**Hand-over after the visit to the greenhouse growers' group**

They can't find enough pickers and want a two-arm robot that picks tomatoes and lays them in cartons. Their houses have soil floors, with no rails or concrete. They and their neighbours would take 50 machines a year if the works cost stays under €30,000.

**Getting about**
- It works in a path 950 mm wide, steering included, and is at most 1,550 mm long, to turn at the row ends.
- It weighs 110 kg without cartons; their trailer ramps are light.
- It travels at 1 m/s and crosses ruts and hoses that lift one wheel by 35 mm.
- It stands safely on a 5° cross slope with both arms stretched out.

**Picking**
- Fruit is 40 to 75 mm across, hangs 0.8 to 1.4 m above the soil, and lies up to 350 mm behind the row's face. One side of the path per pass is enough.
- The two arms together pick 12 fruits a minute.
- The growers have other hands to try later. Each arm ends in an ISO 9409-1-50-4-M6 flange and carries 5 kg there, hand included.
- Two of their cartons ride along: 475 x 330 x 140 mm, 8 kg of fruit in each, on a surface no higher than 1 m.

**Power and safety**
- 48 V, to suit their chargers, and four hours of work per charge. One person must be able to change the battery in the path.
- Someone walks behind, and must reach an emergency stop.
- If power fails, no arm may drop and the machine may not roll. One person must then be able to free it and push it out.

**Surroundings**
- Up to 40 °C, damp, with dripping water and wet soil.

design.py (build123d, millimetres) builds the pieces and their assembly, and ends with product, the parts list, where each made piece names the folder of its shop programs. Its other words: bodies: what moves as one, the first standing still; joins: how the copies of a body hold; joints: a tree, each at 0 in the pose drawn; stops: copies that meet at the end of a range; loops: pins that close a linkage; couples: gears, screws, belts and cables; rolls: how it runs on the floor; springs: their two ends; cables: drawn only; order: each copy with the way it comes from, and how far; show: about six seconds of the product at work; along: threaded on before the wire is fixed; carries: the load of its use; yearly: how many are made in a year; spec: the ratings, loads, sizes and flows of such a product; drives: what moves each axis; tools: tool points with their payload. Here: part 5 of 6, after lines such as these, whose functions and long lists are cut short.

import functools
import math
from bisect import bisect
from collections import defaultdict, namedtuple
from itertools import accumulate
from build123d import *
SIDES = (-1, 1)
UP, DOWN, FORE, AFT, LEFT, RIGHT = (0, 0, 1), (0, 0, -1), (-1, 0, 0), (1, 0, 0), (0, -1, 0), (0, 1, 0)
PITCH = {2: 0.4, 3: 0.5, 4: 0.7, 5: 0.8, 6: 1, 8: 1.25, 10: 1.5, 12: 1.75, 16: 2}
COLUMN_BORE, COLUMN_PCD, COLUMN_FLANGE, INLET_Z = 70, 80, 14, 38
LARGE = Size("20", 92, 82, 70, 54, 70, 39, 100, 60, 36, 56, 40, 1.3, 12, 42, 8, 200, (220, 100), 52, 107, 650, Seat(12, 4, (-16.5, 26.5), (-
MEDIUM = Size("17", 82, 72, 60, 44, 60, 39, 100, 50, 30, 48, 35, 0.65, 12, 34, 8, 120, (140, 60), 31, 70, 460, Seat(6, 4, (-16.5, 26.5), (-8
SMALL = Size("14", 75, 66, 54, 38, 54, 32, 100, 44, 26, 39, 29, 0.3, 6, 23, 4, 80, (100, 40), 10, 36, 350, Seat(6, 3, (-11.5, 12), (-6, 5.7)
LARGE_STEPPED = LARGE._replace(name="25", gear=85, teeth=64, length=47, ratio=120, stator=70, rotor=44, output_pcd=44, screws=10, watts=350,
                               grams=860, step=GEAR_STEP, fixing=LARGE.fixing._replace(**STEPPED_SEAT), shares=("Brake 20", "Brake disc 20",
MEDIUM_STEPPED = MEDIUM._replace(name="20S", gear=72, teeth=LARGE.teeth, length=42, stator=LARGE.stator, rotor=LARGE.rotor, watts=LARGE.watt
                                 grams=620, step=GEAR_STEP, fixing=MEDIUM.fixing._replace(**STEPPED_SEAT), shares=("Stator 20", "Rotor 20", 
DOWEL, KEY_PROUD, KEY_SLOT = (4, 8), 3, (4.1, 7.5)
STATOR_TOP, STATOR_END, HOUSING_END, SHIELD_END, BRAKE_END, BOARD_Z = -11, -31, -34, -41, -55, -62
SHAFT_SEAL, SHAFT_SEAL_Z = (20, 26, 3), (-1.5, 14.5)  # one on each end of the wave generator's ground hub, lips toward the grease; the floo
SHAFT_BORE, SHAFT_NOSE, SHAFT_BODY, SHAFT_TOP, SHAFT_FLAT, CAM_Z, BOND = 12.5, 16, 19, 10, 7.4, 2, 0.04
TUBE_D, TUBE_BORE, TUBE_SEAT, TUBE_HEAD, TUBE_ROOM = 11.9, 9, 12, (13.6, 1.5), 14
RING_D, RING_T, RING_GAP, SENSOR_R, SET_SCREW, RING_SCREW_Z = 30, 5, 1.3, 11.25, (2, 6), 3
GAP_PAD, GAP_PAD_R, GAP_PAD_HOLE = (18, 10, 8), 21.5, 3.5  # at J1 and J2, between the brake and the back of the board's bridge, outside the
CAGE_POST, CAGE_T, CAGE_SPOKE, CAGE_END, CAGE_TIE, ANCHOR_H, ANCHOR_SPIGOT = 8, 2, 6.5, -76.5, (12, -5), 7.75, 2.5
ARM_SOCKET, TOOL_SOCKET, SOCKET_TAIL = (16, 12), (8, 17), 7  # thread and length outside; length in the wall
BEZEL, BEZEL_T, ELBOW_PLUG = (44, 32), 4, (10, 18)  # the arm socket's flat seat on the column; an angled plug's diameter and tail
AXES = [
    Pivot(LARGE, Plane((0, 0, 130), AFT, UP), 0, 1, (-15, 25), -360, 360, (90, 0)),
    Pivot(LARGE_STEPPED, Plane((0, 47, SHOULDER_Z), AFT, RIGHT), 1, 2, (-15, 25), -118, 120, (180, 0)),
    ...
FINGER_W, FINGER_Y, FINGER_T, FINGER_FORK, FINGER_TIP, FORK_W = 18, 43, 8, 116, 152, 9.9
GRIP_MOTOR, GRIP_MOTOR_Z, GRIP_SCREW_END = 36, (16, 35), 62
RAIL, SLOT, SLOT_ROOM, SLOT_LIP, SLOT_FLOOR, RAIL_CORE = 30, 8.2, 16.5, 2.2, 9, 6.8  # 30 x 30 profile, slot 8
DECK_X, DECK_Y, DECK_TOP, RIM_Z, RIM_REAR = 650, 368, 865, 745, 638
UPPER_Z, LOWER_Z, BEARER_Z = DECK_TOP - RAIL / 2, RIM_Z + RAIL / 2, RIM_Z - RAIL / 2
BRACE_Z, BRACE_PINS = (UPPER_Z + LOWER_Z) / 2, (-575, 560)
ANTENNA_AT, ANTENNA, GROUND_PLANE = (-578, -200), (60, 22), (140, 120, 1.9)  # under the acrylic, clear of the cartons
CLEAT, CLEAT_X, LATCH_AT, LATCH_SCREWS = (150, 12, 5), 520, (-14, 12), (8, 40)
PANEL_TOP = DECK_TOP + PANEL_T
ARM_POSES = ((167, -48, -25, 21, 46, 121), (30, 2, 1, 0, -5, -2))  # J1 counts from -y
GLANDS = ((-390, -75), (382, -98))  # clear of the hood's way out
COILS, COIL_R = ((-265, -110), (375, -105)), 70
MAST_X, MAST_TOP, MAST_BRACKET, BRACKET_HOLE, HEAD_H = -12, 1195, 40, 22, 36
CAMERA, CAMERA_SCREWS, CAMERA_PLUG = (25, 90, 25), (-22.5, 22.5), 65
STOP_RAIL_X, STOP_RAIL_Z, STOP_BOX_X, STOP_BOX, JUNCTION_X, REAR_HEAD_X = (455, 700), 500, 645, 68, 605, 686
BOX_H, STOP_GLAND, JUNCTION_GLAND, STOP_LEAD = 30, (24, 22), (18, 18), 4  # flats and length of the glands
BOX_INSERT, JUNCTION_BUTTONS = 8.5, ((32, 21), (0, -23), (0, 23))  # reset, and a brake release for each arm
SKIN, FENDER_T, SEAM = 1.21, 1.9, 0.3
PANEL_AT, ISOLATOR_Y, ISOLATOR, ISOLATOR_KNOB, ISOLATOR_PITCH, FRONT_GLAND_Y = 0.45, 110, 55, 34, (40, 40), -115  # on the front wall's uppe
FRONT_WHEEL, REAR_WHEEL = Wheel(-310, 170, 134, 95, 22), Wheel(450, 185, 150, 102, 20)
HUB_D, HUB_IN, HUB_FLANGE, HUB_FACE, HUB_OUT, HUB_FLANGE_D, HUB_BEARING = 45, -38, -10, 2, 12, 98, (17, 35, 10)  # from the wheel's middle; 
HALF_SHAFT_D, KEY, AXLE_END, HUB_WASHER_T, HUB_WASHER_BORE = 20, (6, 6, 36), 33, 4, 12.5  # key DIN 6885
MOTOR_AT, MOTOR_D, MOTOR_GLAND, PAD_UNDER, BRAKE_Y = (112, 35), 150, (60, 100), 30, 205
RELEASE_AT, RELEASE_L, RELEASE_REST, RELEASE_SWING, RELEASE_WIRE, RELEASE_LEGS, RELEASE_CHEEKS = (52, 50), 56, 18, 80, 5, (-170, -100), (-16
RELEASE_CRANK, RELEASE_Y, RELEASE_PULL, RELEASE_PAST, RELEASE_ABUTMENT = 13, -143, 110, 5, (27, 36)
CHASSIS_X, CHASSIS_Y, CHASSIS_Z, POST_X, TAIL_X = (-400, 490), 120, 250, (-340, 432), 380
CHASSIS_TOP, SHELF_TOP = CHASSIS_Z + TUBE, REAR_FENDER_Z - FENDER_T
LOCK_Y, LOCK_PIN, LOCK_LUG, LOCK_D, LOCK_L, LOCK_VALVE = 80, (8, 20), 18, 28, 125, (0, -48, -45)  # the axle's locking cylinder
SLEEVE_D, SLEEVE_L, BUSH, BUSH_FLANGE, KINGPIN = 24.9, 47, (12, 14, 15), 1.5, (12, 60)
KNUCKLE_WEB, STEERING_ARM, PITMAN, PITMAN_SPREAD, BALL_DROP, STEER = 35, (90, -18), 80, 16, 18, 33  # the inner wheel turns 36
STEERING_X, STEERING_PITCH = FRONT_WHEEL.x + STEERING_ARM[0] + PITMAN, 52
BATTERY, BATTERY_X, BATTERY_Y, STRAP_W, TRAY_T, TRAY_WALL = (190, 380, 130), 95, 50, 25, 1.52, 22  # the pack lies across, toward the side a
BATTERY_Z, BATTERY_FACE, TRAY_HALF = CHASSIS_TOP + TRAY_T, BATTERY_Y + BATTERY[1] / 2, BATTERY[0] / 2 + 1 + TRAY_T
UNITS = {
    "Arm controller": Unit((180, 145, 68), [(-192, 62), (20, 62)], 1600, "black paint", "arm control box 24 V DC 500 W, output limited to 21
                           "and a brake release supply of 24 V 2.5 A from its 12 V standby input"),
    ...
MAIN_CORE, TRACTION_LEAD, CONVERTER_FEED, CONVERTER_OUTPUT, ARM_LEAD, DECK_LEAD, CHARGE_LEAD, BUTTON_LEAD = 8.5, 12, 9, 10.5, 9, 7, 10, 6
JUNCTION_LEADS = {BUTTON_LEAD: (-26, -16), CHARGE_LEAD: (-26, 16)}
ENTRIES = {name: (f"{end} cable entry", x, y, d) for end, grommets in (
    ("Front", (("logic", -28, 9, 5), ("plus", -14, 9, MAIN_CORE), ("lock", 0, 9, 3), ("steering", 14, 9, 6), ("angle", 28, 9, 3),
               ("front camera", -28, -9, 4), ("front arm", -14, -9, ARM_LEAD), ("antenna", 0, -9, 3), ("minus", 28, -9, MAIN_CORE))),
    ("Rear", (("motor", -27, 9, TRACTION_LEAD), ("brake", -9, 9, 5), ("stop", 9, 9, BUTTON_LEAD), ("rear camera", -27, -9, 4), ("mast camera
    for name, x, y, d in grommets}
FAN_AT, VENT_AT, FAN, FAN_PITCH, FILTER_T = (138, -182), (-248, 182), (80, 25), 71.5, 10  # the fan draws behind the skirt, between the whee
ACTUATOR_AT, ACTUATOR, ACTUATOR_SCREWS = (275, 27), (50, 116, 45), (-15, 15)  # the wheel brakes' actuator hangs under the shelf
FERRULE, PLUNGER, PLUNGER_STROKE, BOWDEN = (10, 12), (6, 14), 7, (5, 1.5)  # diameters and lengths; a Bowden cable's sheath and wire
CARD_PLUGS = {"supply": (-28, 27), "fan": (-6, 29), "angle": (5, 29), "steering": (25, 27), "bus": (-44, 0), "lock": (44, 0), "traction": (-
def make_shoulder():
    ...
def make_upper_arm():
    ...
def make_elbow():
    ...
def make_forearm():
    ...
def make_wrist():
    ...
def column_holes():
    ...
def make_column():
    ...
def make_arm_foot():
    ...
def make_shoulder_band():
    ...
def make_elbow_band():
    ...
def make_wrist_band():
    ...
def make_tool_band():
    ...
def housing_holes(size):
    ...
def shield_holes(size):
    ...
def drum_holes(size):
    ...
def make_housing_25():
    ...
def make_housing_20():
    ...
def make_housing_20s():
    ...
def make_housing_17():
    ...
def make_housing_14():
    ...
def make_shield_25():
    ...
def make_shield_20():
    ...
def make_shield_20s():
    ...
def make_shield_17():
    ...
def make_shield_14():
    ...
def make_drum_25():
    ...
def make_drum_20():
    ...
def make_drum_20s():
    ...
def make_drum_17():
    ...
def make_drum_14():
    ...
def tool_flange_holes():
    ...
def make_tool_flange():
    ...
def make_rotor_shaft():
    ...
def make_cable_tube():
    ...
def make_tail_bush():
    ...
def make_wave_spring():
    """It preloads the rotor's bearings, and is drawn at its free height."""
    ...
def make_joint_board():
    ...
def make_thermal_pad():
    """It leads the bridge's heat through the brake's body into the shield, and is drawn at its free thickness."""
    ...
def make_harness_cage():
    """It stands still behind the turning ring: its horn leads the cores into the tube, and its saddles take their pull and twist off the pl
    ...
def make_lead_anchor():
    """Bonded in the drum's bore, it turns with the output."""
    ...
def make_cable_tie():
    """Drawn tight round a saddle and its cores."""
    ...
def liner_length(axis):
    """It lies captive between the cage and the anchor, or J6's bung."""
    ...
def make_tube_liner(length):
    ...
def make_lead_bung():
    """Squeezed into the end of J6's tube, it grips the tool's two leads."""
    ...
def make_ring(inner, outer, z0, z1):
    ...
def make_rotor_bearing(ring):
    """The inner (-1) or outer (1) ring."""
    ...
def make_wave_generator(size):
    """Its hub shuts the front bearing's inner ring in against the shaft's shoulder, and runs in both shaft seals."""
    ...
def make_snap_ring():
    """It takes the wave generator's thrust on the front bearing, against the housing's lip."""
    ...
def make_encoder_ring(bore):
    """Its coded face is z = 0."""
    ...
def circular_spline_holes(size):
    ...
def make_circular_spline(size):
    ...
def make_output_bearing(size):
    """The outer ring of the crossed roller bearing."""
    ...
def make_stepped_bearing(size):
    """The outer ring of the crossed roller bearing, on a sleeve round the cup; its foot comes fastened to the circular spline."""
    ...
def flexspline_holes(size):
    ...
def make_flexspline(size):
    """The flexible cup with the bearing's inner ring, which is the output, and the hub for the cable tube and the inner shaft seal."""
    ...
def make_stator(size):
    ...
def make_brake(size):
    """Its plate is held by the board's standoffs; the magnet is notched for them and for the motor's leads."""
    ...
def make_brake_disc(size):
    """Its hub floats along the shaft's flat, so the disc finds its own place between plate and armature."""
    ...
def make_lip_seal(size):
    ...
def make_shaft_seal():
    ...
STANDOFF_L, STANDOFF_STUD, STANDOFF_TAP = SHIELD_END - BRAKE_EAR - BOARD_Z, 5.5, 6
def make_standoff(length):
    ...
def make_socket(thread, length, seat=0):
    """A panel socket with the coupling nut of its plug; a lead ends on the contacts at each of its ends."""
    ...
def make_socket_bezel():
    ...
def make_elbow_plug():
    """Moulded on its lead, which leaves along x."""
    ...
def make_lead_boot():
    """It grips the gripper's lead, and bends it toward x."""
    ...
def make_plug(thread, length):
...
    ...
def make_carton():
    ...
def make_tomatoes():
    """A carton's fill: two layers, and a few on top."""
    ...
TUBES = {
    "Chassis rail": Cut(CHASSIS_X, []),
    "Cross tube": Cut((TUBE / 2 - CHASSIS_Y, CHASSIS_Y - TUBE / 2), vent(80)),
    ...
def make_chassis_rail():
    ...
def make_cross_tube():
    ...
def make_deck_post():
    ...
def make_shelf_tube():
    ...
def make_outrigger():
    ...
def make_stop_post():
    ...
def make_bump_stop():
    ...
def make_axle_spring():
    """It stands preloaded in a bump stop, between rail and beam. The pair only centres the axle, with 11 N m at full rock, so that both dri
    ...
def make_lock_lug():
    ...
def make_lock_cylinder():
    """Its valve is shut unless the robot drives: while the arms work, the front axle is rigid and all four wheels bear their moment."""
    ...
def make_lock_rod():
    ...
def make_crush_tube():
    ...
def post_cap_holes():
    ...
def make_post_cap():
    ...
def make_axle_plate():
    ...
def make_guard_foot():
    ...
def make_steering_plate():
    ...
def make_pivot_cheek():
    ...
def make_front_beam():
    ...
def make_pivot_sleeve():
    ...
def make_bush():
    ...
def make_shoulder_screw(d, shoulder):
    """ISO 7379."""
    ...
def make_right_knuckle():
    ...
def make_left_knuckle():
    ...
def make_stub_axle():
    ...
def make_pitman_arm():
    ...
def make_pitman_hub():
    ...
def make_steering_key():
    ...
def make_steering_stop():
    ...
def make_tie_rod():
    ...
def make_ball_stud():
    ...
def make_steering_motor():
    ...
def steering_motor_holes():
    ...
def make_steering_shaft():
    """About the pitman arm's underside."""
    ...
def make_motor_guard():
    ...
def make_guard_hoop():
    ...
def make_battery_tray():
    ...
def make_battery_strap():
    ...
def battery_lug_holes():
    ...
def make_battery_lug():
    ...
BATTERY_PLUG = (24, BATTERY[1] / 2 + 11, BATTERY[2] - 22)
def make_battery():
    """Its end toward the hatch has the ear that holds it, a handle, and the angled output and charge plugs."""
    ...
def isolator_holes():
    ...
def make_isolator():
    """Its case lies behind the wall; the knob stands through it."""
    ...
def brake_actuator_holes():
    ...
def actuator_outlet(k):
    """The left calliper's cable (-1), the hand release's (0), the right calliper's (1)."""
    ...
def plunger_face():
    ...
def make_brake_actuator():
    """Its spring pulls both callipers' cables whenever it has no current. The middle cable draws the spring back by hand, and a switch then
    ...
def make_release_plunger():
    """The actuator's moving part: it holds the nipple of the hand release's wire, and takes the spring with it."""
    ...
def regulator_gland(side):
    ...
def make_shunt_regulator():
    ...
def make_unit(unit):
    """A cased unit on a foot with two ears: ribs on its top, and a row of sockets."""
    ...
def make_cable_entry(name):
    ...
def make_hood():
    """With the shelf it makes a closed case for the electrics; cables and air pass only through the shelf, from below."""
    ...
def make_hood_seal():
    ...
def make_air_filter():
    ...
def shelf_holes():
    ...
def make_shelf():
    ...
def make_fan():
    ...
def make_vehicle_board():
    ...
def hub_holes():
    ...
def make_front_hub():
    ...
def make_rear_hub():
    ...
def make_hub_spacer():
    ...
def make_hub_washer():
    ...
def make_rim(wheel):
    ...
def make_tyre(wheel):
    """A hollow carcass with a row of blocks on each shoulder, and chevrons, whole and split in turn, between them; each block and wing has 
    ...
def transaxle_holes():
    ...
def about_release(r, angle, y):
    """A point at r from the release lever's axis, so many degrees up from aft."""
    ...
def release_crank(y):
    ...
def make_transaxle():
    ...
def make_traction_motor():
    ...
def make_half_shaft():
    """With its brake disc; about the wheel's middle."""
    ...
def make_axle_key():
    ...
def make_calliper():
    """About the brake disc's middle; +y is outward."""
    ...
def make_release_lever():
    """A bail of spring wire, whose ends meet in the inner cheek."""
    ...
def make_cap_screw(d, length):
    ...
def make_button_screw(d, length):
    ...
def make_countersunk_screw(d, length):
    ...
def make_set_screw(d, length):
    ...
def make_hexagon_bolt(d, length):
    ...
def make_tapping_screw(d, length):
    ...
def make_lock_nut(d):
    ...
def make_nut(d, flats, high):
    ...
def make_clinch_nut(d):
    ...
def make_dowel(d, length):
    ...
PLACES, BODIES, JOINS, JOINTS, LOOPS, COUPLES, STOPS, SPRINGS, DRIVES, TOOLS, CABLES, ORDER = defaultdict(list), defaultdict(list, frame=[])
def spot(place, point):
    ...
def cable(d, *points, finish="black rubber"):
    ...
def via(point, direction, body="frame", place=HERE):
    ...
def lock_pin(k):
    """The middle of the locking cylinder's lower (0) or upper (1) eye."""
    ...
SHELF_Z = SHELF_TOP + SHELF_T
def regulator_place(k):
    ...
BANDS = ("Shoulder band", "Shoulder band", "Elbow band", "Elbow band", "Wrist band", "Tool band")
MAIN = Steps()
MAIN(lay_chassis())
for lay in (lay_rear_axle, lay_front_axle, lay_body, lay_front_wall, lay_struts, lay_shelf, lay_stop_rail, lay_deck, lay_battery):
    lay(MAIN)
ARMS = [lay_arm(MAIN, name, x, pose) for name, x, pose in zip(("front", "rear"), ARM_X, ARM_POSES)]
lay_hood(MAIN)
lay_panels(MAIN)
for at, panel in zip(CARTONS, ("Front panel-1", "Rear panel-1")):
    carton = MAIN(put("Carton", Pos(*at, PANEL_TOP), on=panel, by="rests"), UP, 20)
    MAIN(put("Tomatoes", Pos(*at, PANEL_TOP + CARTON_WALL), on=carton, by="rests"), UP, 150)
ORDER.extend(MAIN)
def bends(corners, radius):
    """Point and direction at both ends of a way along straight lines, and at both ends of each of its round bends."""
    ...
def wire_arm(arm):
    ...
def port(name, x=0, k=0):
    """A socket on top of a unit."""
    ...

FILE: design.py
def run(d, *corners, bend=None, **more):
    """A cable along straight lines, with round bends."""
    cable(d, *(via(*p) for p in bends(corners, bend or 3.3 * d)), **more)


def over(point, z):
    return (point.X, point.Y, z)


def patch(d, a, b, high, **more):
    run(d, a, over(a, SHELF_Z + high), over(b, SHELF_Z + high), b, **more)


def leave(name, start, high, low, *corners, **more):
    """From a socket under the hood, down through its grommet to the level low, and on; corners of two numbers lie on that level."""
    frame, x, y, d = ENTRIES[name]
    hole = Vector(*UNITS[frame].places[0]) + (x, y, 0)
    run(d, start, over(start, SHELF_Z + high), over(hole, SHELF_Z + high), over(hole, low), *((*c, low)[:3] for c in corners), **more)


def wire_vehicle():
    card, red = {name: port("Vehicle board", at) for name, at in CARD_PLUGS.items()}, {"finish": "red plastic"}
    output, charge = (Vector(BATTERY_X + s * BATTERY_PLUG[0], BATTERY_Y + BATTERY_PLUG[1], BATTERY_Z + BATTERY_PLUG[2]) for s in SIDES)
    minus, plus = (output + (0, 0, s * 5.5) for s in SIDES)
    isolator = lambda y: [on_front_wall(ISOLATOR_Y + y, -12).offset(-SKIN - deep).origin for deep in (85, 45)]
    run(MAIN_CORE, plus, (-45, plus.Y, plus.Z), (-45, 30, 384), (-345, 30, 384), (-345, 30, 480), *isolator(16), **red)
    leave("plus", port("Contactor", -15), 97, 372, (-345, 10), (-345, 10, 480), *isolator(0), **red)
    leave("minus", port("Fuse block", 15), 123, 372, (-45, -40), (-45, minus.Y, minus.Z), minus)
    leave("logic", port("Logic converter", 35), 108, 384, (-345, -25), (-345, -25, 480), *isolator(-16), **red)
    patch(4, port("Fuse block", -35), port("Logic converter", 10), 94)
    patch(MAIN_CORE, port("Contactor", 0), port("Contactor", 10, 1), 90, **red)
    patch(MAIN_CORE, port("Contactor", -15, 1), port("Fuse block", 25), 90, **red)
    patch(TRACTION_LEAD, port("Fuse block", -10), port("Traction controller", -15), 89, **red)
    patch(7, port("Logic converter", 45), card["supply"], 59, **red)
    patch(5, port("Logic converter", -20), port("Computer", -15), 86, **red)
    patch(4, port("Logic converter", 20), port("Network switch", -30), 54, **red)
    patch(5, port("Computer", 40), port("Network switch", -40), 83)
    patch(4, port("Computer", -40), port("Satellite receiver", 30), 83)
    patch(4, port("Computer", 15), card["bus"], 80)
    patch(4, card["traction"], port("Traction controller", -65), 71)
    patch(3, card["fan"], Vector(FAN_AT[0] - 33, FAN_AT[1] + 25, SHELF_Z + FILTER_T + FAN[1]), 50)
    patch(4, card["stop"], port("Safety relay", -45), 61)
    patch(4, port("Safety relay", 45), port("Contactor", 10), 93)
    patch(4, port("Safety relay", 25), port("Contactor", -5, 1), 85)
    axle = Vector(REAR_WHEEL.x, 0, REAR_WHEEL.radius)
    motor = axle + (MOTOR_AT[0], MOTOR_GLAND[0], MOTOR_AT[1] + MOTOR_GLAND[1])
    leave("motor", port("Traction controller", 30), 126, 368, (400, -60), over(motor, 368), motor)
    actuator = Vector(*ACTUATOR_AT, SHELF_TOP)
    leave("brake", port("Traction controller", 55), 120, 405, (actuator.X, -110), *(actuator - (0, y, ACTUATOR[2] / 2) for y in (80, ACTUATOR[1] / 2)))
    for s in SIDES:  # the callipers' Bowden cables
        start, lever = actuator + actuator_outlet(s), axle + (s * 42, s * (BRAKE_Y - 16), 94)
        run(BOWDEN[0], start, start + (45, 0, 0), *[(385, lever.Y, 400)] * (s > 0), over(lever, 350), lever, bend=40)
    start, pin = actuator + actuator_outlet(0), axle + release_crank(RELEASE_Y)  # the hand release's Bowden cable: its wire slides in the sheath, from the plunger to the crank
    mouth, seat, above = (axle + about_release(r, RELEASE_PULL, RELEASE_Y) for r in (*RELEASE_ABUTMENT, 155))
    run(BOWDEN[0], start, start + (150, 0, 0), above, seat, bend=60)
    cable(BOWDEN[1], via(actuator + plunger_face(), AFT, "release plunger"), *CABLES[-1]["through"], via(mouth, mouth - seat),
          via(pin + (mouth - pin).normalized() * (RELEASE_WIRE / 2), pin - mouth, "release lever"), finish="steel")
    leave("steering", card["steering"], 69, 400, (STEERING_X - 14, 70), (STEERING_X - 14, 70, CHASSIS_Z + 57))
    leave("angle", card["angle"], 62, 392, (STEERING_X, 0), (STEERING_X, 0, CHASSIS_Z + 64))
    valve = lock_pin(1) + LOCK_VALVE
    leave("lock", card["lock"], 76, valve.Z, (valve.X, 0), valve)
    CABLES[-1]["through"][-1][0] = "lock cylinder"
    buttons, socket = (Vector(JUNCTION_X + x, y, STOP_RAIL_Z - RAIL / 2 - 57) for x, y in JUNCTION_LEADS.values())
    leave("stop", port("Safety relay", 35), 68, 380, (400, -85), (540, -60), over(buttons, 380), buttons)
    run(CHARGE_LEAD, charge, (225, charge.Y, charge.Z), (225, CHASSIS_Y, CHASSIS_TOP + 10), (390, 95, CHASSIS_TOP + 10), (470, 30, 345), over(socket, 345), socket)
    glands, loop = [(x, STOP_RAIL_Z - s * (RAIL + BOX_H) / 2) for s, x in zip(SIDES, (STOP_BOX_X, JUNCTION_X))], (-20, -STOP_BOX / 2 - STOP_GLAND[1] - 14)
    run(STOP_LEAD, *((x, y, z) for s, (x, z) in zip(SIDES, glands) for y in loop[::-s]), **red)
    eye = STOP_RAIL_Z - RAIL / 2 - HEAD_H - CAMERA[2] / 2
    leave("rear camera", port("Computer", 30), 91, 376, (350, -175), (350, -175, 503), (400, 26, 503), (620, 26, 503))
    CABLES[-1]["through"] += [via((655, 70, 517), (0.45, 0.85, 0.25)), via((722, 140, 505), (0.6, 0.3, -0.75)), via((REAR_HEAD_X + 8, 105, eye), (-0.25, -1, -0.1)), via((REAR_HEAD_X, CAMERA_PLUG, eye), LEFT)]
    top, mast = Vector(MAST_X - CAMERA_PLUG, DECK_Y - BRACKET_HOLE, MAST_TOP + HEAD_H + CAMERA[2] / 2), Vector(MAST_X - RAIL / 2 - 3, DECK_Y + RAIL / 2, (LOWER_Z + BRACE_Z) / 2)
    leave("mast camera", port("Computer", 25), 99, 385, (405, -201), (405, -201, 700), (405, 322, 700), (mast.X, 322, 700), (mast.X, 322, mast.Z), mast, over(mast, MAST_TOP - 60), top - (35, 0, 0), top)
    gland = on_front_wall(FRONT_GLAND_Y)
    leave("front camera", port("Computer", -35), 83, 385, (-345, -55), (-345, -55, 470), (-430, -55, 540), gland.offset(-60).origin, gland.offset(8).origin)
    CABLES[-1]["through"] += [via(on_front_wall(y).offset(out).origin, RIGHT) for y, out in ((FRONT_GLAND_Y + 14, 22), (-CAMERA_PLUG, CAMERA[0] / 2))]
    leave("antenna", port("Satellite receiver", -10), 52, 355, (-345, -94), (-345, -94, 445), (-420, -94, 500), (*ANTENNA_AT, 700), (*ANTENNA_AT, DECK_TOP - RAIL - 10))
    patch(CONVERTER_FEED, port("Fuse block", 5), port("Arm converter", 90), 118, **red)
    patch(CONVERTER_FEED, port("Fuse block", -25), port("Arm converter", -40, 1), 81, **red)
    patch(CONVERTER_OUTPUT, port("Arm converter", -70), port("Arm controller", 70), 106, **red)
    patch(CONVERTER_OUTPUT, port("Arm converter", -95, 1), port("Arm controller", 40, 1), 107, **red)
    patch(6, port("Logic converter", -40), port("Arm controller", 10), 95, **red)
    patch(6, port("Logic converter", -10), port("Arm controller", -80, 1), 95, **red)
    patch(5, port("Network switch", -20), port("Arm controller", 55), 106)
    patch(5, port("Network switch", 5), port("Arm controller", -10, 1), 106)
    patch(5, port("Safety relay", -35), port("Arm controller", 80), 88)
    patch(5, port("Safety relay", -20), port("Arm controller", 65, 1), 86)
    front, rear = (spot(regulator_place(k), regulator_gland(-1)) for k in (0, 1))  # no cable crosses above the hood
    leave("front arm", port("Arm controller", -75), 99, 370, (-345, -77), (-345, -77, 455), (-400, -77, 520), (-400, front.Y, 680), (-400, front.Y, front.Z), front)
    leave("rear arm", port("Arm controller", 75, 1), 110, 405, (375, -190), (375, -190, 600), (375, rear.Y, 700), (375, rear.Y, rear.Z), rear)
    for k, ((gx, gy), (cx, cy), arm) in enumerate(zip(GLANDS, COILS, ARMS)):
        # The spare length lies coiled on the deck, and runs through the slackened gland when the panel is lifted off.
        start, inlet, quarters = spot(regulator_place(k), regulator_gland(1)), spot(arm.frames[0], (-LARGE.skin / 2 - BEZEL_T, 0, INLET_Z)), 13
        coil = [via((cx + (COIL_R - 2.2 * n) * math.sin(t), cy + 0.8 * (COIL_R - 2.2 * n) * math.cos(t), PANEL_TOP + 4 + n), (math.cos(t), -0.8 * math.sin(t), 0))
                for n, t in ((quarters - q, q * math.pi / 2) for q in range(quarters + 1))]
        swing = [(cx - 55, cy - 45, PANEL_TOP + 52), (cx - 55, cy + 35, PANEL_TOP + 30)] * k
        run(DECK_LEAD, start, (gx, gy, start.Z), (gx, gy, PANEL_TOP + 60), *swing, coil[0][1] + (0, 0, 4))
        CABLES[-1]["through"] += [*coil[1:], via(inlet + (0, 40, 0), LEFT), via(inlet + (0, ARM_SOCKET[1], 0), LEFT)]


wire_vehicle()
for each in ARMS:
    wire_arm(each)

PICK, DROP = (-5, -55, 20, -30), (-8, -66, 0, 74)  # J2 to J5


def arms_at(front, rear):
    return {f"{arm} J{k + 1}": angle - drawn for arm, pose, target in zip(("front", "rear"), ARM_POSES, (front, rear)) for k, (drawn, angle) in enumerate(zip(pose, target))}


SHOW = [{"move": {"roll": 300, "steering": 12, "axle pivot": 0}, "seconds": 1},
        {"move": {"steering": 0, "axle pivot": 0, "front grip": -2100, "rear grip": -2100, **arms_at((345, *PICK, 90), (0, *PICK, 0))}, "seconds": 1.5},
        {"move": {"front grip": 1100, "rear grip": 1100}, "seconds": 0.6},
        {"move": arms_at((345, *PICK, 180), (0, *PICK, 90)), "seconds": 0.6},
        {"move": arms_at((180, *DROP, 180), (172, *DROP, 90)), "seconds": 1.6},
        {"move": {"front grip": -2100, "rear grip": -2100}, "seconds": 0.6}]


# ======================================================================== list of pieces
def thread(male, d, start, end, pitch=None):
    return {"male": male, "d": d, "pitch": pitch or PITCH[d], "from": Vector(start), "to": Vector(end)}


def tapped(holes):
    return [thread(False, h.d, h.at, Vector(h.at) + Vector(h.along) * h.tap, h.pitch) for h in holes if h.tap]


def made(name, material, finish, threads=(), **more):
    return {name: {"folder": name.lower().replace(" ", "_"), "material": material, "finish": finish, **({"threads": threads} if threads else {}), **more}}


def bought(name, what, finish=None, grams=None, threads=None, material=None, **more):
    given = {"finish": finish, "grams": grams, "threads": threads, "material": material}
    return {name: {"bought": what, **{key: value for key, value in given.items() if value}, **more}}


ALU, PROFILE, ALU_SHEET, MILD, C45 = "aluminium 6061-T6", "aluminium 6063-T6", "aluminium 5052-H32", "mild steel S235", "steel C45"
WHITE, GREEN, BLACK, ZINC, BARE = "white paint", "#17492f paint", "black paint", "zinc steel", "aluminium"
AXLE = "transaxle gear motor 48 V 500 W, brushless, 25:1, with differential, cable-worked disc brakes and a hand lever for their release"
STEERER = "worm gear motor 12 V 60 W, 20 N m, with a 40 N m slip clutch and an absolute encoder on its output shaft"
LOCK = "hydraulic locking cylinder 28 x 30, 5 kN both ways, with a normally closed valve 12 V 8 W"
BRAKER = "spring-applied cable brake actuator IP65, 2 x 250 N over 7 mm, released by 48 V 15 W or by a hand cable, with interlock switch"
GRIPPER = "flat gear motor 24 V 20 W with driver, encoder and M6 lead screw"
ROD = "tie rod with two ball joints M8"
EMERGENCY = "emergency stop station, 40 mm mushroom, two break contacts 24 V 3 A, M6 brass inserts"
JUNCTION = "junction box IP65 with reset button and capped charge socket 58 V 25 A with pilot contact, M6 brass inserts"
DEPTH = "stereo depth camera, USB 5 V 2 W"


def cartridge_pieces(size):
    n, build = size.name, "stepped case, circular spline tapped M3" if size.step else "without bolt flange"
    gear = f"strain wave reducer size {n.rstrip('S')}, {size.ratio}:1, long cup, hollow, with crossed roller output bearing and inner shaft seal, {build}"
    motor, brake = f"frameless motor {size.stator} x 20, 24 V {size.watts} W, with keyed plug", f"spring-applied brake {size.brake} x {SHIELD_END - BRAKE_END}, {size.holds} N m, 24 V, pulled in at 15 W and held at 5 W, with latched plug"
    pieces = [made(f"Housing {n}", ALU, BARE, tapped(housing_holes(size))), made(f"Shield {n}", ALU, BARE, tapped(shield_holes(size))), made(f"Drum {n}", ALU, BARE, tapped(drum_holes(size))),
              bought(f"Circular spline {n}", gear, "steel", round(0.18 * size.grams), tapped(circular_spline_holes(size))), bought(f"Output bearing {n}", gear, "steel", round(0.37 * size.grams)),
              bought(f"Flexspline {n}", gear, "steel", round(0.3 * size.grams), tapped(flexspline_holes(size))), bought(f"Wave generator {n}", gear, "blackened steel", round(0.15 * size.grams)),
              bought(f"Reducer seal {n}", gear, "black rubber", 1, material="rubber NBR"),
              bought(f"Stator {n}", motor, "copper", size.motor_grams[0]), bought(f"Rotor {n}", motor, "blackened steel", size.motor_grams[1]),
              bought(f"Brake {n}", brake, "blackened steel", round(size.brake ** 2 / 20)), bought(f"Brake disc {n}", brake, "steel", 15),
              bought(f"Lip seal {n}", f"lip seal {size.case} x {size.case + 6} x 3", "black rubber", 2, material="rubber NBR")]
    return [piece for piece in pieces if piece.keys() <= PLACES.keys()]


PIECES = [
    *[made(name, "aluminium A356", WHITE) for name in ("Shoulder", "Upper arm", "Elbow", "Forearm", "Wrist")],
    made("Column", ALU, WHITE, tapped(column_holes())), made("Arm foot", ALU, BARE),
    *[made(name, ALU_SHEET, BARE) for name in dict.fromkeys(BANDS)],
    *[piece for size in (LARGE, MEDIUM, SMALL) for piece in cartridge_pieces(size)],
    made("Tool flange", ALU, BARE, tapped(tool_flange_holes())), made("Rotor shaft", "alloy steel 42CrMo4", "steel"), made("Cable tube", ALU, BARE),
    bought("Snap ring", "snap ring SB 26 for bores", "blackened steel", 1, material="spring steel", flexible=True),
    made("Tail bush", "PA6", "black plastic"), bought("Wave spring", "wave washer for a 26 mm bearing, 25 N", "blackened steel", 0.2, material="spring steel", flexible=True),
    made("Joint board", "FR4", "green"), made("Vehicle board", "FR4", "green"),
    bought("Thermal pad", "self-adhesive thermal gap pad {} x {} x {}, 6 W/mK, pierced for the sockets".format(*GAP_PAD), "light grey plastic", 4, material="silicone", flexible=True),
    *[bought(f"{use} bearing {ring}", f"BEARING {number}") for use, number in (("Rotor", 6803), ("Wheel", 6003)) for ring in ("inner", "outer")],
    *[bought(f"{use} encoder ring", f"nonius encoder ring {RING_D} x {bore:g}, 32 and 31 pole pairs on a steel hub", "blackened steel", 17,
             [thread(False, SET_SCREW[0], (0, RING_D / 2, RING_SCREW_Z), (0, bore / 2, RING_SCREW_Z))]) for use, bore in (("Motor", SHAFT_NOSE), ("Output", TUBE_D))],
    *[bought(name, f"hexagon standoff M3 x {length}, male and female", "brass", grams, [thread(True, 3, (0, 0, 0), (0, 0, -STANDOFF_STUD)), thread(False, 3, (0, 0, length), (0, 0, length - STANDOFF_TAP))])
      for name, length, grams in (("Standoff", STANDOFF_L, 2), ("Cage standoff", CAGE_POST, 1.2))],
    bought("Shaft seal", "lip seal {} x {} x {}".format(*SHAFT_SEAL), "black rubber", 1, material="rubber NBR"),
    made("Harness cage", "PA12", "white plastic"), made("Lead anchor", "PA12", "white plastic"),
    bought("Cable tie", "cable tie 2.5 x 100", "black plastic", 0.2, material="PA6", flexible=True),
    bought("Lead bung", "slit sealing insert 10 x 8 with two holes, for a 9 mm bore", "black rubber", 0.6, material="rubber NBR"),
    *[bought(f"Tube liner {length}", f"PTFE tube 9 x 8, {length} long", "white plastic", 3, material="PTFE") for length in map(liner_length, AXES)],
    *[bought(f"{use} {part}", f"round connector M{d} with plug, {rating}", finish, d * d / (9 if threads else 50), threads)
      for use, d, pitch, seat, rating in (("Arm", 16, 1.5, BEZEL_T, "24 V 22 A and bus"), ("Tool", 8, 1, 0, "24 V 3 A and bus"))
      for part, finish, threads in (("socket", "chrome", [thread(True, d, (0, 0, 0), (0, 0, -seat - SOCKET_TAIL), pitch)]), ("plug", "black plastic", None))],
    made("Socket bezel", "PA12", "grey plastic"), bought("Lead boot", "angled strain relief boot for a 4 mm lead", "black plastic", 1),
    made("Gripper front", "PA12", "white plastic"), made("Gripper back", "PA12", "white plastic"), made("Coupling", ALU, BLACK),
    made("Outer knuckle", ALU, BLACK), made("Inner knuckle", ALU, BLACK), made("Finger", ALU, BLACK, tapped(finger_holes())),
    made("Cup", "silicone", "#c9ced6 plastic"), made("Yoke", "brass C360", "brass", tapped(yoke_holes())),
    bought("Cup stud", "bonding stud M4 x 8 with perforated 15 mm head", "stainless steel", 2, [thread(True, 4, (0, 0, 0), (0, 0, -FINGER_T))], "stainless steel 316"),
    bought("Gripper motor", GRIPPER, "blackened steel", 110), bought("Gripper screw", GRIPPER, "steel", 12, [thread(True, 6, (0, 0, GRIP_MOTOR_Z[1] + 0.5), (0, 0, GRIP_SCREW_END))]),
    *[made(f"{hand} {sheet}", ALU_SHEET, GREEN) for hand in ("Left", "Right") for sheet in ("side", "rear wall", "front fender", "rear fender", "fender lip")],
    *[made(name, ALU_SHEET, GREEN) for name in ("Front wall", "Nose", "Nose cheek", "Seam strip", "Battery hatch")],
    *[made(name, PROFILE, BARE, tapped(cut.holes)) for name, cut in RAILS.items()],
    bought("Slot nut", "slot nut M6 for slot 8, with a spring ball that keeps its place", ZINC, 9, [thread(False, 6, (0, 0, -0.5), (0, 0, -8.2))]),
    made("Arm plate", ALU, BARE, tapped(arm_plate_holes())), made("Front panel", "acrylic", "#08090b plastic"), made("Rear panel", "acrylic", "#08090b plastic"),
    made("Corner stop", "PA12", "white plastic"), made("Panel pull", "acrylic", "white plastic"), made("Panel cleat", "acrylic", "white plastic"),
    bought("Toggle latch", "toggle latch, base tapped M3", "chrome", 35, [thread(False, 3, (0, y, 0), (0, y, 3)) for y in LATCH_SCREWS]), made("Rail spacer", ALU, BLACK),
    made("Brace lug", ALU_SHEET, BARE), made("Brace rose", ALU, BARE), made("Deck lever", "stainless steel 304", "stainless steel"), made("Lever grip", "PA12", "#c8452f plastic"),
    bought("Mast bracket", "corner bracket 40 x 40 for slot 8", BARE, 25, material="aluminium A380"),

    bought("Rail bracket", "corner bracket 40 x 40 for slot 8, die-cast", BARE, 25, material="aluminium A380"), bought("Latch catch", "catch plate 14 x 12", "chrome", 2),
    bought("Ball head", "mini ball head, M6 stud", BLACK, 45, [thread(True, 6, (0, 0, 0), (0, 0, -8)), thread(True, 6.35, (0, 0, HEAD_H), (0, 0, HEAD_H + 5), 1.27)]),
    bought("Camera", DEPTH, BARE, 65, [thread(False, 6.35, (0, 0, 0), (0, 0, 7), 1.27), *(thread(False, 3, *((x - CAMERA[0] / 2, y, CAMERA[2] / 2) for x in (0, 6))) for y in CAMERA_SCREWS)]),
    bought("Camera window", DEPTH, "black plastic", 7), bought("Camera plug", DEPTH, "black plastic", 3),
    bought("Stop box", EMERGENCY, "light grey plastic", 80, [thread(False, 6, (x - STOP_BOX_X, 0, 0), (x - STOP_BOX_X, 0, BOX_INSERT)) for x in STOP_BOX_SCREWS]),
    bought("Stop lid", EMERGENCY, "#f2c800 plastic", 80), bought("Stop button", EMERGENCY, "#d2232a plastic", 15),
    bought("Junction box", JUNCTION, "light grey plastic", 90, [thread(False, 6, (x - JUNCTION_X, 0, 0), (x - JUNCTION_X, 0, BOX_INSERT)) for x in JUNCTION_SCREWS]),
    bought("Junction lid", JUNCTION, "dark grey plastic", 80),
    bought("Gland", "GLAND M16", "black plastic"), bought("Gland nut", "gland lock nut M16 x 1.5", "black plastic", 2, [thread(False, 16, (0, 0, 0), (0, 0, 4), 1.5)]),
    bought("Carton", "tomato carton, corrugated board", "#f1efe9 paint", 350, material="card", prop=True), bought("Tomatoes", "tomatoes", "#e04a38 plastic", 8000, prop=True),
    *[made(name, MILD, BLACK) for name in (*TUBES, "Crush tube", "Axle plate", "Steering plate", "Pivot cheek", "Front beam", "Pivot sleeve", "Motor guard", "Guard hoop", "Battery strap")],
    *[made(name, MILD, BLACK) for name in ("Battery tray", "Lock lug", "Steering stop", "Guard foot")],
    made("Post cap", MILD, BLACK, tapped(post_cap_holes())), made("Battery lug", MILD, BLACK, tapped(battery_lug_holes())),
    made("Deck strut", ALU, BARE), made("Strut packer", ALU_SHEET, BARE), made("Ground plane", ALU_SHEET, BARE),
    bought("Antenna", "active dual-band satellite antenna IP67, 5 V 0.1 W, stud M16", "white plastic", 110, [thread(True, 16, (0, 0, 0), (0, 0, -10), 1.5)]),
    bought("Lock cylinder", LOCK, BLACK, 400), bought("Lock rod", LOCK, "chrome", 60),
    bought("Lock pin", "shoulder screw ISO 7379 8 x 20, M6", ZINC, 15, [thread(True, 6, (0, 0, -LOCK_PIN[1]), (0, 0, -LOCK_PIN[1] - 11))]),
    *[made(name, "structural steel S355" if "Pitman" in name else MILD, ZINC) for name in ("Left knuckle", "Right knuckle", "Pitman arm", "Pitman hub")],
    made("Stub axle", "structural steel S355", ZINC, [thread(True, 12, (0, 0, HUB_OUT + 2), (0, 0, AXLE_END))]),
    made("Axle spring", "stainless steel 304", "stainless steel"),
    bought("Bush", "flanged bronze bush 12 x 14 x 15", "bronze", 8, material="sintered bronze"),
    bought("Kingpin", "shoulder screw ISO 7379 12 x 60, M10", ZINC, 80, [thread(True, 10, (0, 0, -KINGPIN[1]), (0, 0, -KINGPIN[1] - 16))]),
    bought("Tie rod", ROD, ZINC, 110), bought("Ball stud", ROD, ZINC, 30, [thread(True, 8, (0, 0, BALL_DROP), (0, 0, BALL_DROP + 16))]),
    bought("Steering motor", STEERER, "dark grey paint", 1300, tapped(steering_motor_holes())),
    bought("Steering shaft", STEERER, "steel", 140, [thread(True, 12, (0, 0, -1), (0, 0, -22))]), bought("Steering key", "parallel key DIN 6885 A 5 x 5 x 25", "steel", 5, material=C45),
    bought("Battery", "sealed lithium-ion battery IP67, 48 V 40 Ah, with management board, protection, thermistors, 80 A output fuse, 20 A charge fuse and a charge switch that only the charger's pilot closes", "#24406e plastic", 13500),
    made("Shelf", ALU_SHEET, BARE, tapped(shelf_holes())), *[bought(name, unit.bought, unit.finish, unit.grams) for name, unit in UNITS.items()],
    bought("Fan", "filter fan 80 x 80, 12 V 2 W, IP54", "black plastic", 105), bought("Air filter", "outlet filter 80 x 80, IP54", "light grey plastic", 25),
    made("Hood", "ABS V0", "black plastic"), bought("Hood seal", "self-adhesive closed-cell foam tape 13 x 3, pierced for the screws", "black rubber", 12, material="foam"),
    bought("Isolator", "battery isolator and circuit breaker 58 V 60 A with 5 A logic tap, IP67, for a panel", "red plastic", 250, tapped(isolator_holes())),
    bought("Brake actuator", BRAKER, "dark grey paint", 500, tapped(brake_actuator_holes())), bought("Release plunger", BRAKER, "steel", 3),
    bought("Shunt regulator", "shunt regulator IP54 for a 24 V 25 A rail: clamps at 27 V, 600 W for a second, 30 W steadily, with 4700 uF", "black paint", 175),
    made("Front hub", ALU, BLACK, tapped(hub_holes())), made("Rear hub", ALU, BLACK, tapped(hub_holes())), made("Hub spacer", ALU, BARE), made("Hub washer", MILD, ZINC),
    *[bought(f"{end} {part}", f"wheel {size} with knobby tyre", finish, grams, material=material) for end, size, tyre in (("Front", "13 x 5.00-6", 2100), ("Rear", "15 x 6.00-6", 2800))
      for part, finish, grams, material in (("rim", BLACK, 1100, "steel DC01"), ("tyre", "#2b2927 rubber", tyre, "rubber NR"))],
    bought("Transaxle", AXLE, BLACK, 4200, tapped(transaxle_holes())), bought("Traction motor", AXLE, BLACK, 3800), bought("Calliper", AXLE, "#c0281e paint", 200),
    bought("Release lever", AXLE, ZINC, 40), bought("Half shaft", AXLE, "steel", 1100, [thread(True, 12, (0, 0, HUB_OUT), (0, 0, AXLE_END))]),
    bought("Axle key", "parallel key DIN 6885 A 6 x 6 x 36", "steel", 10, material=C45), bought("Nut M6", "ISO4032 M6"),
    *[bought(name, standard + name[len(kind):]) for name in PLACES for kind, standard in (("Cap screw", "ISO4762"), ("Button screw", "ISO7380"), ("Countersunk screw", "ISO10642"),
      ("Hexagon bolt", "ISO4017"), ("Set screw", "ISO4026"), ("Tapping screw", "TAPPING"), ("Lock nut", "ISO7040"), ("Clinch nut", "CLINCH"), ("Dowel", "ISO2338")) if name.startswith(kind)],
    *cartridge_pieces(LARGE_STEPPED), *cartridge_pieces(MEDIUM_STEPPED),
]


def placed(name, piece):
    return [place * piece for place in PLACES[name]]


if __name__ == "__main__":
    assembly = Compound(children=[
        *placed("Shoulder", make_shoulder()),  # Shoulder
        *placed("Upper arm", make_upper_arm()),  # Upper arm
        *placed("Elbow", make_elbow()),  # Elbow
        *placed("Forearm", make_forearm()),  # Forearm
        *placed("Wrist", make_wrist()),  # Wrist
        *placed("Column", make_column()),  # Column
        *placed("Arm foot", make_arm_foot()),  # Arm foot
        *placed("Shoulder band", make_shoulder_band()),  # Shoulder band
        *placed("Elbow band", make_elbow_band()),  # Elbow band
        *placed("Wrist band", make_wrist_band()),  # Wrist band
        *placed("Tool band", make_tool_band()),  # Tool band
        *placed("Housing 20", make_housing_20()),  # Housing 20
        *placed("Shield 20", make_shield_20()),  # Shield 20
        *placed("Drum 20", make_drum_20()),  # Drum 20
        *placed("Circular spline 20", make_circular_spline(LARGE)),  # Circular spline 20
        *placed("Output bearing 20", make_output_bearing(LARGE)),  # Output bearing 20
        *placed("Flexspline 20", make_flexspline(LARGE)),  # Flexspline 20
        *placed("Wave generator 20", make_wave_generator(LARGE)),  # Wave generator 20
        *placed("Reducer seal 20", make_shaft_seal()),  # Reducer seal 20
        *placed("Stator 20", make_stator(LARGE)),  # Stator 20
        *placed("Rotor 20", make_ring(SHAFT_BODY + BOND, LARGE.rotor, STATOR_END + 2, STATOR_TOP - 2)),  # Rotor 20
        *placed("Brake 20", make_brake(LARGE)),  # Brake 20
        *placed("Brake disc 20", make_brake_disc(LARGE)),  # Brake disc 20
        *placed("Lip seal 20", make_lip_seal(LARGE)),  # Lip seal 20
        *placed("Housing 17", make_housing_17()),  # Housing 17
        *placed("Shield 17", make_shield_17()),  # Shield 17
        *placed("Drum 17", make_drum_17()),  # Drum 17
        *placed("Circular spline 17", make_circular_spline(MEDIUM)),  # Circular spline 17
        *placed("Output bearing 17", make_output_bearing(MEDIUM)),  # Output bearing 17
        *placed("Flexspline 17", make_flexspline(MEDIUM)),  # Flexspline 17
        *placed("Wave generator 17", make_wave_generator(MEDIUM)),  # Wave generator 17
        *placed("Reducer seal 17", make_shaft_seal()),  # Reducer seal 17
        *placed("Stator 17", make_stator(MEDIUM)),  # Stator 17
        *placed("Rotor 17", make_ring(SHAFT_BODY + BOND, MEDIUM.rotor, STATOR_END + 2, STATOR_TOP - 2)),  # Rotor 17
        *placed("Brake 17", make_brake(MEDIUM)),  # Brake 17
        *placed("Brake disc 17", make_brake_disc(MEDIUM)),  # Brake disc 17
        *placed("Lip seal 17", make_lip_seal(MEDIUM)),  # Lip seal 17
        *placed("Housing 14", make_housing_14()),  # Housing 14
        *placed("Shield 14", make_shield_14()),  # Shield 14
        *placed("Drum 14", make_drum_14()),  # Drum 14
        *placed("Circular spline 14", make_circular_spline(SMALL)),  # Circular spline 14
        *placed("Output bearing 14", make_output_bearing(SMALL)),  # Output bearing 14
        *placed("Flexspline 14", make_flexspline(SMALL)),  # Flexspline 14
        *placed("Wave generator 14", make_wave_generator(SMALL)),  # Wave generator 14
        *placed("Reducer seal 14", make_shaft_seal()),  # Reducer seal 14
        *placed("Stator 14", make_stator(SMALL)),  # Stator 14
        *placed("Rotor 14", make_ring(SHAFT_BODY + BOND, SMALL.rotor, STATOR_END + 2, STATOR_TOP - 2)),  # Rotor 14
        *placed("Brake 14", make_brake(SMALL)),  # Brake 14
        *placed("Brake disc 14", make_brake_disc(SMALL)),  # Brake disc 14
        *placed("Lip seal 14", make_lip_seal(SMALL)),  # Lip seal 14
        *placed("Housing 25", make_housing_25()),  # Housing 25
        *placed("Shield 25", make_shield_25()),  # Shield 25
        *placed("Drum 25", make_drum_25()),  # Drum 25
        *placed("Circular spline 25", make_circular_spline(LARGE_STEPPED)),  # Circular spline 25
        *placed("Output bearing 25", make_stepped_bearing(LARGE_STEPPED)),  # Output bearing 25
        *placed("Flexspline 25", make_flexspline(LARGE_STEPPED)),  # Flexspline 25
        *placed("Wave generator 25", make_wave_generator(LARGE_STEPPED)),  # Wave generator 25
        *placed("Reducer seal 25", make_shaft_seal()),  # Reducer seal 25
        *placed("Stator 25", make_stator(LARGE_STEPPED)),  # Stator 25
        *placed("Rotor 25", make_ring(SHAFT_BODY + BOND, LARGE_STEPPED.rotor, STATOR_END + 2, STATOR_TOP - 2)),  # Rotor 25
        *placed("Housing 20S", make_housing_20s()),  # Housing 20S
        *placed("Shield 20S", make_shield_20s()),  # Shield 20S
        *placed("Drum 20S", make_drum_20s()),  # Drum 20S
        *placed("Circular spline 20S", make_circular_spline(MEDIUM_STEPPED)),  # Circular spline 20S
        *placed("Output bearing 20S", make_stepped_bearing(MEDIUM_STEPPED)),  # Output bearing 20S
        *placed("Flexspline 20S", make_flexspline(MEDIUM_STEPPED)),  # Flexspline 20S
        *placed("Wave generator 20S", make_wave_generator(MEDIUM_STEPPED)),  # Wave generator 20S
        *placed("Reducer seal 20S", make_shaft_seal()),  # Reducer seal 20S
        *placed("Tool flange", make_tool_flange()),  # Tool flange
        *placed("Rotor shaft", make_rotor_shaft()),  # Rotor shaft
        *placed("Cable tube", make_cable_tube()),  # Cable tube
        *placed("Tail bush", make_tail_bush()),  # Tail bush
        *placed("Wave spring", make_wave_spring()),  # Wave spring
        *placed("Joint board", make_joint_board()),  # Joint board
        *placed("Vehicle board", make_vehicle_board()),  # Vehicle board
        *placed("Rotor bearing inner", make_rotor_bearing(-1)),  # Rotor bearing inner
        *placed("Rotor bearing outer", make_rotor_bearing(1)),  # Rotor bearing outer
        *placed("Wheel bearing inner", make_ring(HUB_BEARING[0], 22.8, 0, HUB_BEARING[2])),  # Wheel bearing inner
        *placed("Wheel bearing outer", make_ring(22.9, HUB_BEARING[1], 0, HUB_BEARING[2])),  # Wheel bearing outer
        *placed("Motor encoder ring", make_encoder_ring(SHAFT_NOSE - BOND)),  # Motor encoder ring
        *placed("Output encoder ring", make_encoder_ring(TUBE_D)),  # Output encoder ring
        *placed("Snap ring", make_snap_ring()),  # Snap ring
        *placed("Standoff", make_standoff(STANDOFF_L)),  # Standoff
        *placed("Cage standoff", make_standoff(CAGE_POST)),  # Cage standoff
        *placed("Shaft seal", make_shaft_seal()),  # Shaft seal
        *placed("Harness cage", make_harness_cage()),  # Harness cage
        *placed("Lead anchor", make_lead_anchor()),  # Lead anchor
        *placed("Cable tie", make_cable_tie()),  # Cable tie
        *placed("Lead bung", make_lead_bung()),  # Lead bung
        *placed("Thermal pad", make_thermal_pad()),  # Thermal pad
        *placed("Tube liner 120", make_tube_liner(liner_length(AXES[1]))),  # Tube liner 120
        *placed("Tube liner 115", make_tube_liner(liner_length(AXES[2]))),  # Tube liner 115
        *placed("Tube liner 112", make_tube_liner(liner_length(AXES[0]))),  # Tube liner 112
        *placed("Tube liner 105", make_tube_liner(liner_length(AXES[4]))),  # Tube liner 105
        *placed("Tube liner 91", make_tube_liner(liner_length(AXES[5]))),  # Tube liner 91
        *placed("Arm socket", make_socket(*ARM_SOCKET, BEZEL_T)),  # Arm socket
        *placed("Socket bezel", make_socket_bezel()),  # Socket bezel
        *placed("Arm plug", make_plug(*ARM_SOCKET)),  # Arm plug
        *placed("Tool socket", make_socket(*TOOL_SOCKET)),  # Tool socket
        *placed("Tool plug", make_elbow_plug()),  # Tool plug
        *placed("Lead boot", make_lead_boot()),  # Lead boot
        *placed("Gripper front", make_gripper_front()),  # Gripper front
        *placed("Gripper back", make_gripper_back()),  # Gripper back
        *placed("Coupling", make_coupling()),  # Coupling
        *placed("Outer knuckle", make_outer_knuckle()),  # Outer knuckle
        *placed("Inner knuckle", make_inner_knuckle()),  # Inner knuckle
        *placed("Finger", make_finger()),  # Finger
        *placed("Cup", make_cup()),  # Cup
        *placed("Yoke", make_yoke()),  # Yoke
        *placed("Cup stud", make_cup_stud()),  # Cup stud
        *placed("Gripper motor", make_gripper_motor()),  # Gripper motor
        *placed("Gripper screw", make_gripper_screw()),  # Gripper screw
        *placed("Left side", make_left_side()),  # Left side
        *placed("Left rear wall", make_left_rear_wall()),  # Left rear wall
        *placed("Left front fender", make_left_front_fender()),  # Left front fender
        *placed("Left rear fender", make_left_rear_fender()),  # Left rear fender
        *placed("Left fender lip", make_left_fender_lip()),  # Left fender lip
        *placed("Right side", make_right_side()),  # Right side
        *placed("Right rear wall", make_right_rear_wall()),  # Right rear wall
        *placed("Right front fender", make_right_front_fender()),  # Right front fender
        *placed("Right rear fender", make_right_rear_fender()),  # Right rear fender
        *placed("Right fender lip", make_right_fender_lip()),  # Right fender lip
        *placed("Front wall", make_front_wall()),  # Front wall
        *placed("Nose", make_nose()),  # Nose
        *placed("Seam strip", make_seam_strip()),  # Seam strip
        *placed("Nose cheek", make_nose_cheek()),  # Nose cheek
        *placed("Upper side rail", make_upper_side_rail()),  # Upper side rail
        *placed("Upper inner rail", make_upper_inner_rail()),  # Upper inner rail
        *placed("Lower rail", make_lower_rail()),  # Lower rail
        *placed("Front sleeper", make_front_sleeper()),  # Front sleeper
        *placed("Rear sleeper", make_rear_sleeper()),  # Rear sleeper
        *placed("End rail", make_end_rail()),  # End rail
        *placed("Tie rail", make_tie_rail()),  # Tie rail
        *placed("Middle rail", make_middle_rail()),  # Middle rail
        *placed("Bearer", make_bearer()),  # Bearer
        *placed("Side brace", make_side_brace()),  # Side brace
        *placed("Deck foot", make_deck_foot()),  # Deck foot
        *placed("Camera mast", make_camera_mast()),  # Camera mast
        *placed("Stop rail", make_stop_rail()),  # Stop rail
        *placed("Slot nut", make_slot_nut()),  # Slot nut
        *placed("Arm plate", make_arm_plate()),  # Arm plate
        *placed("Front panel", make_front_panel()),  # Front panel
        *placed("Rear panel", make_rear_panel()),  # Rear panel
        *placed("Corner stop", make_corner_stop()),  # Corner stop
        *placed("Panel pull", make_panel_pull()),  # Panel pull
        *placed("Panel cleat", make_panel_cleat()),  # Panel cleat
        *placed("Toggle latch", make_toggle_latch()),  # Toggle latch
        *placed("Latch catch", make_latch_catch()),  # Latch catch
        *placed("Rail spacer", make_rail_spacer()),  # Rail spacer
        *placed("Deck strut", make_deck_strut()),  # Deck strut
        *placed("Strut packer", make_strut_packer()),  # Strut packer
        *placed("Ground plane", make_ground_plane()),  # Ground plane
        *placed("Antenna", make_antenna()),  # Antenna
        *placed("Brace lug", make_brace_lug()),  # Brace lug
        *placed("Brace rose", make_brace_rose()),  # Brace rose
        *placed("Deck lever", make_deck_lever()),  # Deck lever
        *placed("Lever grip", make_lever_grip()),  # Lever grip
        *placed("Mast bracket", make_mast_bracket()),  # Mast bracket
        *placed("Rail bracket", make_mast_bracket()),  # Rail bracket
        *placed("Ball head", make_ball_head()),  # Ball head
        *placed("Camera", make_camera()),  # Camera
        *placed("Camera window", make_camera_window()),  # Camera window
        *placed("Camera plug", make_camera_plug()),  # Camera plug
        *placed("Stop box", make_stop_box()),  # Stop box
        *placed("Stop lid", make_stop_lid()),  # Stop lid
        *placed("Stop button", make_stop_button()),  # Stop button
        *placed("Junction box", make_junction_box()),  # Junction box
        *placed("Junction lid", make_junction_lid()),  # Junction lid
        *placed("Gland", make_gland()),  # Gland
        *placed("Gland nut", make_nut(16, 22, 4)),  # Gland nut
        *placed("Carton", make_carton()),  # Carton
        *placed("Tomatoes", make_tomatoes()),  # Tomatoes
        *placed("Chassis rail", make_chassis_rail()),  # Chassis rail
        *placed("Cross tube", make_cross_tube()),  # Cross tube
        *placed("Deck post", make_deck_post()),  # Deck post
        *placed("Shelf tube", make_shelf_tube()),  # Shelf tube
        *placed("Outrigger", make_outrigger()),  # Outrigger
        *placed("Stop post", make_stop_post()),  # Stop post
        *placed("Bump stop", make_bump_stop()),  # Bump stop
        *placed("Crush tube", make_crush_tube()),  # Crush tube
        *placed("Post cap", make_post_cap()),  # Post cap
        *placed("Axle plate", make_axle_plate()),  # Axle plate
        *placed("Guard foot", make_guard_foot()),  # Guard foot
        *placed("Steering plate", make_steering_plate()),  # Steering plate
        *placed("Pivot cheek", make_pivot_cheek()),  # Pivot cheek
        *placed("Front beam", make_front_beam()),  # Front beam
        *placed("Pivot sleeve", make_pivot_sleeve()),  # Pivot sleeve
        *placed("Motor guard", make_motor_guard()),  # Motor guard
        *placed("Guard hoop", make_guard_hoop()),  # Guard hoop
        *placed("Battery strap", make_battery_strap()),  # Battery strap
        *placed("Battery tray", make_battery_tray()),  # Battery tray
        *placed("Battery lug", make_battery_lug()),  # Battery lug
        *placed("Battery hatch", make_battery_hatch()),  # Battery hatch
        *placed("Left knuckle", make_left_knuckle()),  # Left knuckle
        *placed("Right knuckle", make_right_knuckle()),  # Right knuckle
        *placed("Pitman arm", make_pitman_arm()),  # Pitman arm
        *placed("Stub axle", make_stub_axle()),  # Stub axle
        *placed("Axle spring", make_axle_spring()),  # Axle spring
        *placed("Bush", make_bush()),  # Bush
        *placed("Kingpin", make_shoulder_screw(*KINGPIN)),  # Kingpin
        *placed("Lock pin", make_shoulder_screw(*LOCK_PIN)),  # Lock pin
        *placed("Lock lug", make_lock_lug()),  # Lock lug
        *placed("Lock cylinder", make_lock_cylinder()),  # Lock cylinder
        *placed("Lock rod", make_lock_rod()),  # Lock rod
        *placed("Pitman hub", make_pitman_hub()),  # Pitman hub
        *placed("Steering key", make_steering_key()),  # Steering key
        *placed("Steering stop", make_steering_stop()),  # Steering stop
        *placed("Tie rod", make_tie_rod()),  # Tie rod
        *placed("Ball stud", make_ball_stud()),  # Ball stud
        *placed("Steering motor", make_steering_motor()),  # Steering motor
        *placed("Steering shaft", make_steering_shaft()),  # Steering shaft
        *placed("Battery", make_battery()),  # Battery
        *placed("Shelf", make_shelf()),  # Shelf
        *placed("Arm controller", make_unit(UNITS["Arm controller"])),  # Arm controller
        *placed("Arm converter", make_unit(UNITS["Arm converter"])),  # Arm converter
        *placed("Traction controller", make_unit(UNITS["Traction controller"])),  # Traction controller
        *placed("Logic converter", make_unit(UNITS["Logic converter"])),  # Logic converter
        *placed("Computer", make_unit(UNITS["Computer"])),  # Computer
        *placed("Network switch", make_unit(UNITS["Network switch"])),  # Network switch
        *placed("Satellite receiver", make_unit(UNITS["Satellite receiver"])),  # Satellite receiver
        *placed("Fuse block", make_unit(UNITS["Fuse block"])),  # Fuse block
        *placed("Contactor", make_unit(UNITS["Contactor"])),  # Contactor
        *placed("Safety relay", make_unit(UNITS["Safety relay"])),  # Safety relay
        *placed("Front cable entry", make_cable_entry("Front cable entry")),  # Front cable entry
        *placed("Rear cable entry", make_cable_entry("Rear cable entry")),  # Rear cable entry
        *placed("Isolator", make_isolator()),  # Isolator
        *placed("Brake actuator", make_brake_actuator()),  # Brake actuator
        *placed("Release plunger", make_release_plunger()),  # Release plunger
        *placed("Shunt regulator", make_shunt_regulator()),  # Shunt regulator
        *placed("Air filter", make_air_filter()),  # Air filter
        *placed("Hood", make_hood()),  # Hood
        *placed("Hood seal", make_hood_seal()),  # Hood seal
        *placed("Fan", make_fan()),  # Fan
        *placed("Front hub", make_front_hub()),  # Front hub
        *placed("Rear hub", make_rear_hub()),  # Rear hub
        *placed("Hub spacer", make_hub_spacer()),  # Hub spacer
        *placed("Hub washer", make_hub_washer()),  # Hub washer
        *placed("Front rim", make_rim(FRONT_WHEEL)),  # Front rim
        *placed("Front tyre", make_tyre(FRONT_WHEEL)),  # Front tyre
        *placed("Rear rim", make_rim(REAR_WHEEL)),  # Rear rim
        *placed("Rear tyre", make_tyre(REAR_WHEEL)),  # Rear tyre
        *placed("Transaxle", make_transaxle()),  # Transaxle
        *placed("Traction motor", make_traction_motor()),  # Traction motor
        *placed("Calliper", make_calliper()),  # Calliper
        *placed("Release lever", make_release_lever()),  # Release lever
        *placed("Half shaft", make_half_shaft()),  # Half shaft
        *placed("Axle key", make_axle_key()),  # Axle key
        *placed("Nut M6", make_nut(6, 10, 5.2)),  # Nut M6
        *placed("Cap screw M8x16", make_cap_screw(8, 16)),  # Cap screw M8x16
        *placed("Lock nut M12", make_lock_nut(12)),  # Lock nut M12
        *placed("Hexagon bolt M8x16", make_hexagon_bolt(8, 16)),  # Hexagon bolt M8x16
        *placed("Lock nut M10", make_lock_nut(10)),  # Lock nut M10
        *placed("Button screw M6x12", make_button_screw(6, 12)),  # Button screw M6x12
        *placed("Lock nut M8", make_lock_nut(8)),  # Lock nut M8
        *placed("Button screw M6x40", make_button_screw(6, 40)),  # Button screw M6x40
        *placed("Lock nut M6", make_lock_nut(6)),  # Lock nut M6
        *placed("Clinch nut M4", make_clinch_nut(4)),  # Clinch nut M4
        *placed("Clinch nut M3", make_clinch_nut(3)),  # Clinch nut M3
        *placed("Button screw M4x8", make_button_screw(4, 8)),  # Button screw M4x8
        *placed("Cap screw M6x14", make_cap_screw(6, 14)),  # Cap screw M6x14
        *placed("Button screw M6x45", make_button_screw(6, 45)),  # Button screw M6x45
        *placed("Button screw M3x6", make_button_screw(3, 6)),  # Button screw M3x6
        *placed("Cap screw M6x25", make_cap_screw(6, 25)),  # Cap screw M6x25
        *placed("Cap screw M8x35", make_cap_screw(8, 35)),  # Cap screw M8x35
        *placed("Cap screw M6x85", make_cap_screw(6, 85)),  # Cap screw M6x85
        *placed("Button screw M6x16", make_button_screw(6, 16)),  # Button screw M6x16
        *placed("Button screw M6x20", make_button_screw(6, 20)),  # Button screw M6x20
        *placed("Button screw M6x10", make_button_screw(6, 10)),  # Button screw M6x10
        *placed("Cap screw M6x16", make_cap_screw(6, 16)),  # Cap screw M6x16

        *placed("Tapping screw 3.5x13", make_tapping_screw(3.5, 13)),  # Tapping screw 3.5x13
        *placed("Countersunk screw M5x16", make_countersunk_screw(5, 16)),  # Countersunk screw M5x16
        *placed("Cap screw M3x12", make_cap_screw(3, 12)),  # Cap screw M3x12
        *placed("Cap screw M3x35", make_cap_screw(3, 35)),  # Cap screw M3x35
        *placed("Cap screw M3x40", make_cap_screw(3, 40)),  # Cap screw M3x40
        *placed("Cap screw M3x45", make_cap_screw(3, 45)),  # Cap screw M3x45
        *placed("Cap screw M4x20", make_cap_screw(4, 20)),  # Cap screw M4x20
        *placed("Set screw M2x6", make_set_screw(*SET_SCREW)),  # Set screw M2x6
        *placed("Countersunk screw M4x8", make_countersunk_screw(4, 8)),  # Countersunk screw M4x8
        *placed("Countersunk screw M4x10", make_countersunk_screw(4, 10)),  # Countersunk screw M4x10
        *placed("Dowel 4x8", make_dowel(*DOWEL)),  # Dowel 4x8
        *placed("Cap screw M4x12", make_cap_screw(4, 12)),  # Cap screw M4x12
        *placed("Countersunk screw M3x8", make_countersunk_screw(3, 8)),  # Countersunk screw M3x8
        *placed("Dowel 6x12", make_dowel(6, 12)),  # Dowel 6x12
        *placed("Dowel 4x40", make_dowel(4, 40)),  # Dowel 4x40
        *placed("Countersunk screw M6x16", make_countersunk_screw(6, 16)),  # Countersunk screw M6x16
        *placed("Dowel 4x18", make_dowel(4, 18)),  # Dowel 4x18
        *placed("Tapping screw 3.5x16", make_tapping_screw(3.5, 16)),  # Tapping screw 3.5x16
    ])

product = {
    "name": "Two-arm tomato harvesting robot",
    "yearly": 50,
    "pieces": {name: entry for piece in PIECES for name, entry in piece.items()},
    "bodies": BODIES, "joins": JOINS, "joints": JOINTS, "stops": STOPS, "loops": LOOPS, "couples": COUPLES, "drives": DRIVES, "tools": TOOLS,
    "springs": SPRINGS,
    "rolls": {"along": FORE, "wheels": [[f"{hand} {end.lower()} wheel", f"{end} tyre-{k + 1}"] for end in ("Front", "Rear") for k, hand in enumerate(("left", "right"))]},
